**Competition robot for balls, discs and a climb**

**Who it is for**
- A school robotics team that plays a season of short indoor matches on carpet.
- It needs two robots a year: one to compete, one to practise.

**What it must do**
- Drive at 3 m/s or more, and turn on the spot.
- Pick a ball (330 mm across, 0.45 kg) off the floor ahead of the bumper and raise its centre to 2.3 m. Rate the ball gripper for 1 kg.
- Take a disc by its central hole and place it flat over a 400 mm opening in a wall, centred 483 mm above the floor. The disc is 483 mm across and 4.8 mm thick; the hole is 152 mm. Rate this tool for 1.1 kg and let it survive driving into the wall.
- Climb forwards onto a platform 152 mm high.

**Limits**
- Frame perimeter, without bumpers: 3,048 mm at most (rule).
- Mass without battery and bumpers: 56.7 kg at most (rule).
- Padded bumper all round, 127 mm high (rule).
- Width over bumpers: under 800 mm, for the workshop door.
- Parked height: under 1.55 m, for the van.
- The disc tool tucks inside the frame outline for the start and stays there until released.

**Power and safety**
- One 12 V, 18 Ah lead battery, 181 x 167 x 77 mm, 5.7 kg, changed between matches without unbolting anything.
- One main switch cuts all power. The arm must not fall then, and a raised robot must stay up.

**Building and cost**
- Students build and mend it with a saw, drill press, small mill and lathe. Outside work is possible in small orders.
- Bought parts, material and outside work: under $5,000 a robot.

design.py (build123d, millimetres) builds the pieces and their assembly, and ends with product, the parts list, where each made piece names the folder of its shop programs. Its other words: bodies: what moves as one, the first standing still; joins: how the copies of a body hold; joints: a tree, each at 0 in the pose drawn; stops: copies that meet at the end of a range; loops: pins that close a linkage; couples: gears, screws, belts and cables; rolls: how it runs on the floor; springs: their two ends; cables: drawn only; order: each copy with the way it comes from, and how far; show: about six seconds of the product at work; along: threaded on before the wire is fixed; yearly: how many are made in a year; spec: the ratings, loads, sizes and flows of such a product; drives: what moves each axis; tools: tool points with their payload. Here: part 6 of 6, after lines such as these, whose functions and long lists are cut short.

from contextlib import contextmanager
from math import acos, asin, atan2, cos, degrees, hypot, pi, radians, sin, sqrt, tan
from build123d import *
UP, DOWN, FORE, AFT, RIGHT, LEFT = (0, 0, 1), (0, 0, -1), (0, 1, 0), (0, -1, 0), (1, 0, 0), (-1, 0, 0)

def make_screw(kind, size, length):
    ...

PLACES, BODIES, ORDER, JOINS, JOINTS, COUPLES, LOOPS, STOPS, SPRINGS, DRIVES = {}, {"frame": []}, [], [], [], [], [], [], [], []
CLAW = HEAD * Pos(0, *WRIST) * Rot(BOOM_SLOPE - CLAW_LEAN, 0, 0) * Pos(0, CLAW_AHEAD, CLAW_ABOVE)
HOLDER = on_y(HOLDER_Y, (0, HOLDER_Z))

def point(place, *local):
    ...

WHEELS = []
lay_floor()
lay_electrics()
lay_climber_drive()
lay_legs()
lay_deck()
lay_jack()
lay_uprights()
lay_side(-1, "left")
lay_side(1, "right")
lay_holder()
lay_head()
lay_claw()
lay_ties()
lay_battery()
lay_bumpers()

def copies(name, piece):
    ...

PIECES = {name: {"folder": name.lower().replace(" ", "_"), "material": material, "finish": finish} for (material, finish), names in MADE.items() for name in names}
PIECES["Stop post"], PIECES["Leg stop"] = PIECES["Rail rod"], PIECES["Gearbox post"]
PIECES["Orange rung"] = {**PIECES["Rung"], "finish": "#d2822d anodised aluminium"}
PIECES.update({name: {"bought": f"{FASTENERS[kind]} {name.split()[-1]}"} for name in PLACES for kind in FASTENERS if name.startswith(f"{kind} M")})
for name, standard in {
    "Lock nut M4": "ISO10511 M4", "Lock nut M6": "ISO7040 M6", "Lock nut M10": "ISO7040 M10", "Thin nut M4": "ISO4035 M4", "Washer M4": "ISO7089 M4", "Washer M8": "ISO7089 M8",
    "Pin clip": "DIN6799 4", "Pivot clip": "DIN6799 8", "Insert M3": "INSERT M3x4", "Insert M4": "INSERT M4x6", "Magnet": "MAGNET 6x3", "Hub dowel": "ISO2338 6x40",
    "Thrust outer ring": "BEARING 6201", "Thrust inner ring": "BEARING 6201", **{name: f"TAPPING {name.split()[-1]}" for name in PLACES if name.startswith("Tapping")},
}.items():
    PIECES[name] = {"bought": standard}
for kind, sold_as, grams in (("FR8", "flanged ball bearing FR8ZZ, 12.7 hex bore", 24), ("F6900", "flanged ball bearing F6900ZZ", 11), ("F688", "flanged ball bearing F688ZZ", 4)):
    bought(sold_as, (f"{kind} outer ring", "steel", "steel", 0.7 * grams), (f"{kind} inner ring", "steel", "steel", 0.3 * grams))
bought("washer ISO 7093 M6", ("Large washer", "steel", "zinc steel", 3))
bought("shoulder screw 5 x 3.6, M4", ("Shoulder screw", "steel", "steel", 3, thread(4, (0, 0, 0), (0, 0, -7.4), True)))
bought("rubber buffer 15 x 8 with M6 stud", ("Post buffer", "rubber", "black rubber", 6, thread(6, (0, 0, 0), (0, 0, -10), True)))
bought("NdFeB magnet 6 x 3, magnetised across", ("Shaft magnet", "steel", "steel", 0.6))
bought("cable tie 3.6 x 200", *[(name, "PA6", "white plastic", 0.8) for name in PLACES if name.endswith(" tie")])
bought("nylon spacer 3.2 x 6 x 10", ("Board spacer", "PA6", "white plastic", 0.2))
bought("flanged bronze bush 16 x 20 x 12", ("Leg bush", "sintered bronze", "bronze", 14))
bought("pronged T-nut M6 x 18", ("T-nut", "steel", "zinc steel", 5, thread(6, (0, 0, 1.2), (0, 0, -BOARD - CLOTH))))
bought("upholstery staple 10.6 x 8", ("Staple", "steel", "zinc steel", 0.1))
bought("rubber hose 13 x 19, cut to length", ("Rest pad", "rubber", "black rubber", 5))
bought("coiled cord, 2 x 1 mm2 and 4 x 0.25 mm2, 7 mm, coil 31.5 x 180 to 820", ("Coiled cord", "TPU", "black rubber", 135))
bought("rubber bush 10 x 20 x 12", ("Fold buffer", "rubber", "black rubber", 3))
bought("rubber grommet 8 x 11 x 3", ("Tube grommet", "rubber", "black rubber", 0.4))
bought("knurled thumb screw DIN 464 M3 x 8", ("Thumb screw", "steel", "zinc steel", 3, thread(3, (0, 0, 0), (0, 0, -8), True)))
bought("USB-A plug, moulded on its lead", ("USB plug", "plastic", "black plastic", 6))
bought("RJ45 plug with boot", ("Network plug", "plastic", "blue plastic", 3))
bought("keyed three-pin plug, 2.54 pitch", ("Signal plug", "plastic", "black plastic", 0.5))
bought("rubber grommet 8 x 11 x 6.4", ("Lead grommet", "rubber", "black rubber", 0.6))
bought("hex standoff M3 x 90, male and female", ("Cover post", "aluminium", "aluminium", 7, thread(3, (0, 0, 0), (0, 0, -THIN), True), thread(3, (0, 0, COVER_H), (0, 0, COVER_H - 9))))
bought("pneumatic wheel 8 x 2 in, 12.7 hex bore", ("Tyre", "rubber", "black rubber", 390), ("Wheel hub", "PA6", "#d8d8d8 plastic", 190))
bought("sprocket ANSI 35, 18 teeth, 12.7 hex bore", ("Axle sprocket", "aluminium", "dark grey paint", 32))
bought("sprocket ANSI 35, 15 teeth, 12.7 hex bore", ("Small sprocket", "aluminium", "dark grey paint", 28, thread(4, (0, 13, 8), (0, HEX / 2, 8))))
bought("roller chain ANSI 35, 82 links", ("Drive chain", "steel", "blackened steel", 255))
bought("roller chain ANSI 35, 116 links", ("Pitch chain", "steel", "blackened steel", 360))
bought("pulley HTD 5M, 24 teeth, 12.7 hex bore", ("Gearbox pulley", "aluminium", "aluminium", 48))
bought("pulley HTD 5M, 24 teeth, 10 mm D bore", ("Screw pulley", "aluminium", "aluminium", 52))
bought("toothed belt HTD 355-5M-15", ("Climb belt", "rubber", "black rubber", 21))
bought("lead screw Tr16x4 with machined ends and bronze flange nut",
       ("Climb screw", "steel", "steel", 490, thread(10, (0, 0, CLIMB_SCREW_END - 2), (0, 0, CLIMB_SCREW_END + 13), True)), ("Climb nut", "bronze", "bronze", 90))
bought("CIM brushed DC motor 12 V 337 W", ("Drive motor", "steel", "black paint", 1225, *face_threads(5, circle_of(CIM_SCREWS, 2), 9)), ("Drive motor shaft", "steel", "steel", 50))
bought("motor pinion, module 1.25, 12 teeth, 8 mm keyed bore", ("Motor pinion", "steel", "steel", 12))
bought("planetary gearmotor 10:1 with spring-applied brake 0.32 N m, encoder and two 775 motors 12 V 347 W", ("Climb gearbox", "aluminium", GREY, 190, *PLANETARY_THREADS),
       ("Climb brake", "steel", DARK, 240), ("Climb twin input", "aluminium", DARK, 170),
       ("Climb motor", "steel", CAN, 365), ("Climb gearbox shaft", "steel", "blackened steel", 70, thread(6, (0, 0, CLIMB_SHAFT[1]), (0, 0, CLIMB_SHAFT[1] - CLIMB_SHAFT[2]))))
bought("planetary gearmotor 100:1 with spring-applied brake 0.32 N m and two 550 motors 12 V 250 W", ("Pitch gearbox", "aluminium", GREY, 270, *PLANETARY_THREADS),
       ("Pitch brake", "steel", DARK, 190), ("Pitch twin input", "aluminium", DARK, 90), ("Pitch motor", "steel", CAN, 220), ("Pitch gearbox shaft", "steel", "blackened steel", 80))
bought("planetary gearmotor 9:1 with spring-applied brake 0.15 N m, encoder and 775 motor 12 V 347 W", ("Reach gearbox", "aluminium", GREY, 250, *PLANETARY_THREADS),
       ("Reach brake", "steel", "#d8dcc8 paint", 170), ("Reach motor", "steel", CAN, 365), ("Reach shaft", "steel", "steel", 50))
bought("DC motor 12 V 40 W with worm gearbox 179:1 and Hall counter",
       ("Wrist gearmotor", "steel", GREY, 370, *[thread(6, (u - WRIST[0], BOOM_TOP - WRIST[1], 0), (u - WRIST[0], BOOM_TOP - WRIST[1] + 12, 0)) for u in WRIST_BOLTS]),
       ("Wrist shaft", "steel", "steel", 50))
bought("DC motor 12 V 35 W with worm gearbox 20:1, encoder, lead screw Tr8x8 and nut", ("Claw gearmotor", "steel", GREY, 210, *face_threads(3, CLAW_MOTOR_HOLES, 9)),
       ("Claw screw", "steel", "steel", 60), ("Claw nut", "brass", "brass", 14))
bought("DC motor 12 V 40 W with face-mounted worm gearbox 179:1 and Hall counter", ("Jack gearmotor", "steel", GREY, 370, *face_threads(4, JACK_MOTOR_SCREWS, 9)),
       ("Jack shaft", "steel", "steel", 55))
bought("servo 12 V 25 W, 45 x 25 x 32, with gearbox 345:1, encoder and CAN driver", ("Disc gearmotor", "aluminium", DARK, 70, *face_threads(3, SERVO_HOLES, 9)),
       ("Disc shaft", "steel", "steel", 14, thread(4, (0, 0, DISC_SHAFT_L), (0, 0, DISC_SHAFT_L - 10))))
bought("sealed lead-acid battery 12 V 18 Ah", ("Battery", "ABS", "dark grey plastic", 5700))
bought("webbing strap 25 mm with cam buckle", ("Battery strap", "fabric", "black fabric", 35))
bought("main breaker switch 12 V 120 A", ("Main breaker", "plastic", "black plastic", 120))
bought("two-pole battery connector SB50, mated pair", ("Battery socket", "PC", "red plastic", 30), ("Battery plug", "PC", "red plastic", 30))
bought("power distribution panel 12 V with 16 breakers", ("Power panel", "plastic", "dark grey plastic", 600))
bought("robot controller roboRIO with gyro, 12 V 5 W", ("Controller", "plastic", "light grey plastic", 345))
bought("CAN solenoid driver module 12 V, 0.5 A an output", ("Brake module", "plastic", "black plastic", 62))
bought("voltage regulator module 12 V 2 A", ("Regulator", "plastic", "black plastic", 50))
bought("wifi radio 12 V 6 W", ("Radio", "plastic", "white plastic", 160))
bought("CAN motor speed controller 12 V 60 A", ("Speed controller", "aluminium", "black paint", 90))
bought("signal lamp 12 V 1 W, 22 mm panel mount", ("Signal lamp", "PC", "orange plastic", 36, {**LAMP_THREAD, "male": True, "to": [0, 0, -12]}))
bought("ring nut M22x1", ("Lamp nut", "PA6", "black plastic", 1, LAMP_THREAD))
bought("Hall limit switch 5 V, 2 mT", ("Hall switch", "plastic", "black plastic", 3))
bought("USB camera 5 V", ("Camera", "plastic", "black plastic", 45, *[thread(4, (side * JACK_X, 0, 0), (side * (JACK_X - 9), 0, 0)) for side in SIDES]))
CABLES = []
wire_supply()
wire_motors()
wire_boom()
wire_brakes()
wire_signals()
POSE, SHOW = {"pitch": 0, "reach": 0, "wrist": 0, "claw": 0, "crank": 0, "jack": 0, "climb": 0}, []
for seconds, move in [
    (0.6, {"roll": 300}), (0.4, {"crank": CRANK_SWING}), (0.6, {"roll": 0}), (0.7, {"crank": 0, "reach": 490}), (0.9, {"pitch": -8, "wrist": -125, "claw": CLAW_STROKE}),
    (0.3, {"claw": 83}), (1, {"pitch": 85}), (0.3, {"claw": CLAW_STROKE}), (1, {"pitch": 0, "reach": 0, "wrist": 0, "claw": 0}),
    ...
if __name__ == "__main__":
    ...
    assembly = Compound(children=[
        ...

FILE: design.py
        *copies("Button screw M5x12", make_screw("Button screw", 5, 12)),  # Button screw M5x12
        *copies("Button screw M5x16", make_screw("Button screw", 5, 16)),  # Button screw M5x16
        *copies("Button screw M5x20", make_screw("Button screw", 5, 20)),  # Button screw M5x20
        *copies("Button screw M5x22", make_screw("Button screw", 5, 22)),  # Button screw M5x22
        *copies("Button screw M6x12", make_screw("Button screw", 6, 12)),  # Button screw M6x12
        *copies("Button screw M6x16", make_screw("Button screw", 6, 16)),  # Button screw M6x16
        *copies("Button screw M6x20", make_screw("Button screw", 6, 20)),  # Button screw M6x20
        *copies("Button screw M6x25", make_screw("Button screw", 6, 25)),  # Button screw M6x25
        *copies("Button screw M6x30", make_screw("Button screw", 6, 30)),  # Button screw M6x30
        *copies("Button screw M6x35", make_screw("Button screw", 6, 35)),  # Button screw M6x35
        *copies("Button screw M8x16", make_screw("Button screw", 8, 16)),  # Button screw M8x16
        *copies("Button screw M8x20", make_screw("Button screw", 8, 20)),  # Button screw M8x20
        *copies("Button screw M8x25", make_screw("Button screw", 8, 25)),  # Button screw M8x25
        *copies("Cap screw M3x8", make_screw("Cap screw", 3, 8)),  # Cap screw M3x8
        *copies("Cap screw M3x10", make_screw("Cap screw", 3, 10)),  # Cap screw M3x10
        *copies("Cap screw M3x12", make_screw("Cap screw", 3, 12)),  # Cap screw M3x12
        *copies("Cap screw M4x12", make_screw("Cap screw", 4, 12)),  # Cap screw M4x12
        *copies("Cap screw M4x20", make_screw("Cap screw", 4, 20)),  # Cap screw M4x20
        *copies("Cap screw M4x50", make_screw("Cap screw", 4, 50)),  # Cap screw M4x50
        *copies("Cap screw M5x25", make_screw("Cap screw", 5, 25)),  # Cap screw M5x25
        *copies("Cap screw M5x30", make_screw("Cap screw", 5, 30)),  # Cap screw M5x30
        *copies("Cap screw M6x10", make_screw("Cap screw", 6, 10)),  # Cap screw M6x10
        *copies("Cap screw M6x40", make_screw("Cap screw", 6, 40)),  # Cap screw M6x40
        *copies("Cap screw M8x80", make_screw("Cap screw", 8, 80)),  # Cap screw M8x80
        *copies("Set screw M4x4", make_screw("Set screw", 4, 4)),  # Set screw M4x4
        *copies("Set screw M4x6", make_screw("Set screw", 4, 6)),  # Set screw M4x6
        *copies("Sunk screw M3x10", make_screw("Sunk screw", 3, 10)),  # Sunk screw M3x10
        *copies("Sunk screw M3x12", make_screw("Sunk screw", 3, 12)),  # Sunk screw M3x12
        *copies("Sunk screw M3x16", make_screw("Sunk screw", 3, 16)),  # Sunk screw M3x16
        *copies("Sunk screw M3x20", make_screw("Sunk screw", 3, 20)),  # Sunk screw M3x20
        *copies("Sunk screw M4x12", make_screw("Sunk screw", 4, 12)),  # Sunk screw M4x12
        *copies("Sunk screw M4x20", make_screw("Sunk screw", 4, 20)),  # Sunk screw M4x20
        *copies("Sunk screw M4x40", make_screw("Sunk screw", 4, 40)),  # Sunk screw M4x40
        *copies("Sunk screw M4x50", make_screw("Sunk screw", 4, 50)),  # Sunk screw M4x50
        *copies("Sunk screw M5x16", make_screw("Sunk screw", 5, 16)),  # Sunk screw M5x16
        *copies("Sunk screw M6x20", make_screw("Sunk screw", 6, 20)),  # Sunk screw M6x20
    ])

product = {
    "name": "Competition robot with telescoping ball claw, disc holder and climbing legs",
    "yearly": 2,
    "pieces": PIECES,
    "bodies": BODIES,
    "joins": JOINS,
    "joints": JOINTS,
    "stops": STOPS,
    "loops": LOOPS,
    "couples": COUPLES,
    "springs": SPRINGS,
    "drives": DRIVES,
    "rolls": {"along": list(FORE), "wheels": WHEELS},
    "tools": [{"on": "Palm-1", "at": point(CLAW, 0, 0, 203), "payload_kg": 1}, {"on": "Hub block-1", "at": point(HOLDER, 0, 0, -10), "payload_kg": 1.1}],
    # 12 V rail: battery 18 Ah -> SB50 plug -> 120 A main breaker, whose red button at the rear bumper stops everything -> power panel, all on 16 mm2 leads.
    # Panel -> twelve 60 A speed controllers, each behind a 40 A breaker on a 4 mm2 pair (10 A for wrist, claw and jack, whose 7 mm cords have two 1 mm2 cores for the motor
    # and four of 0.25 mm2 for its sensors); -> controller, 10 A; -> regulator, 12 V 2 A -> radio; -> brake module and disc servo, 5 A each, each on one 5 mm cord of 4 x 0.5 mm2 that carries CAN too.
    # 5 V rail, 2 A from the controller: the climber's two Hall switches and the camera; 5 V from each speed controller's port for its sensors.
    # The controller also works the signal lamp; CAN links it to the panel and all speed controllers.
    # Left row, from the rear: wrist motor with its counter and home switch, and claw motor with its encoder (one coiled cord each; the first port also reads the pitch home switch),
    # climb motor 1 with the climb gearbox's encoder, jack motor with its counter (one cord), left drive motors 1 and 2 with the left encoder board.
    # Right row: pitch motors 1 and 2 with the pivot's encoder board, reach motor with its encoder and limit switch, climb motor 2, right drive motors 1 and 2 with the right encoder board.
    # The climber's switches slow it 2 mm before each stop; its encoder is zeroed on the stowed stop, and says when the rollers are clear of the floor.
    # Brake module: pitch brake (cord up the left tower plate), reach brake (up the right) and climb brake (up beside the motor plate), 0.45 A each. They are lifted only while their axis moves;
    # their springs apply them at rest, on a stop and when the supply fails. The worms of wrist and jack lock, and the claw grips on a holding current.
    # The speed controllers limit the current to the drives' peaks, and the hard stops are met at homing speed only.
    "cables": CABLES,
    "order": ORDER,
    "show": SHOW,
    "spec": {"grams": 54000, "volts": 12, "size": [None, None, 1390]},
}
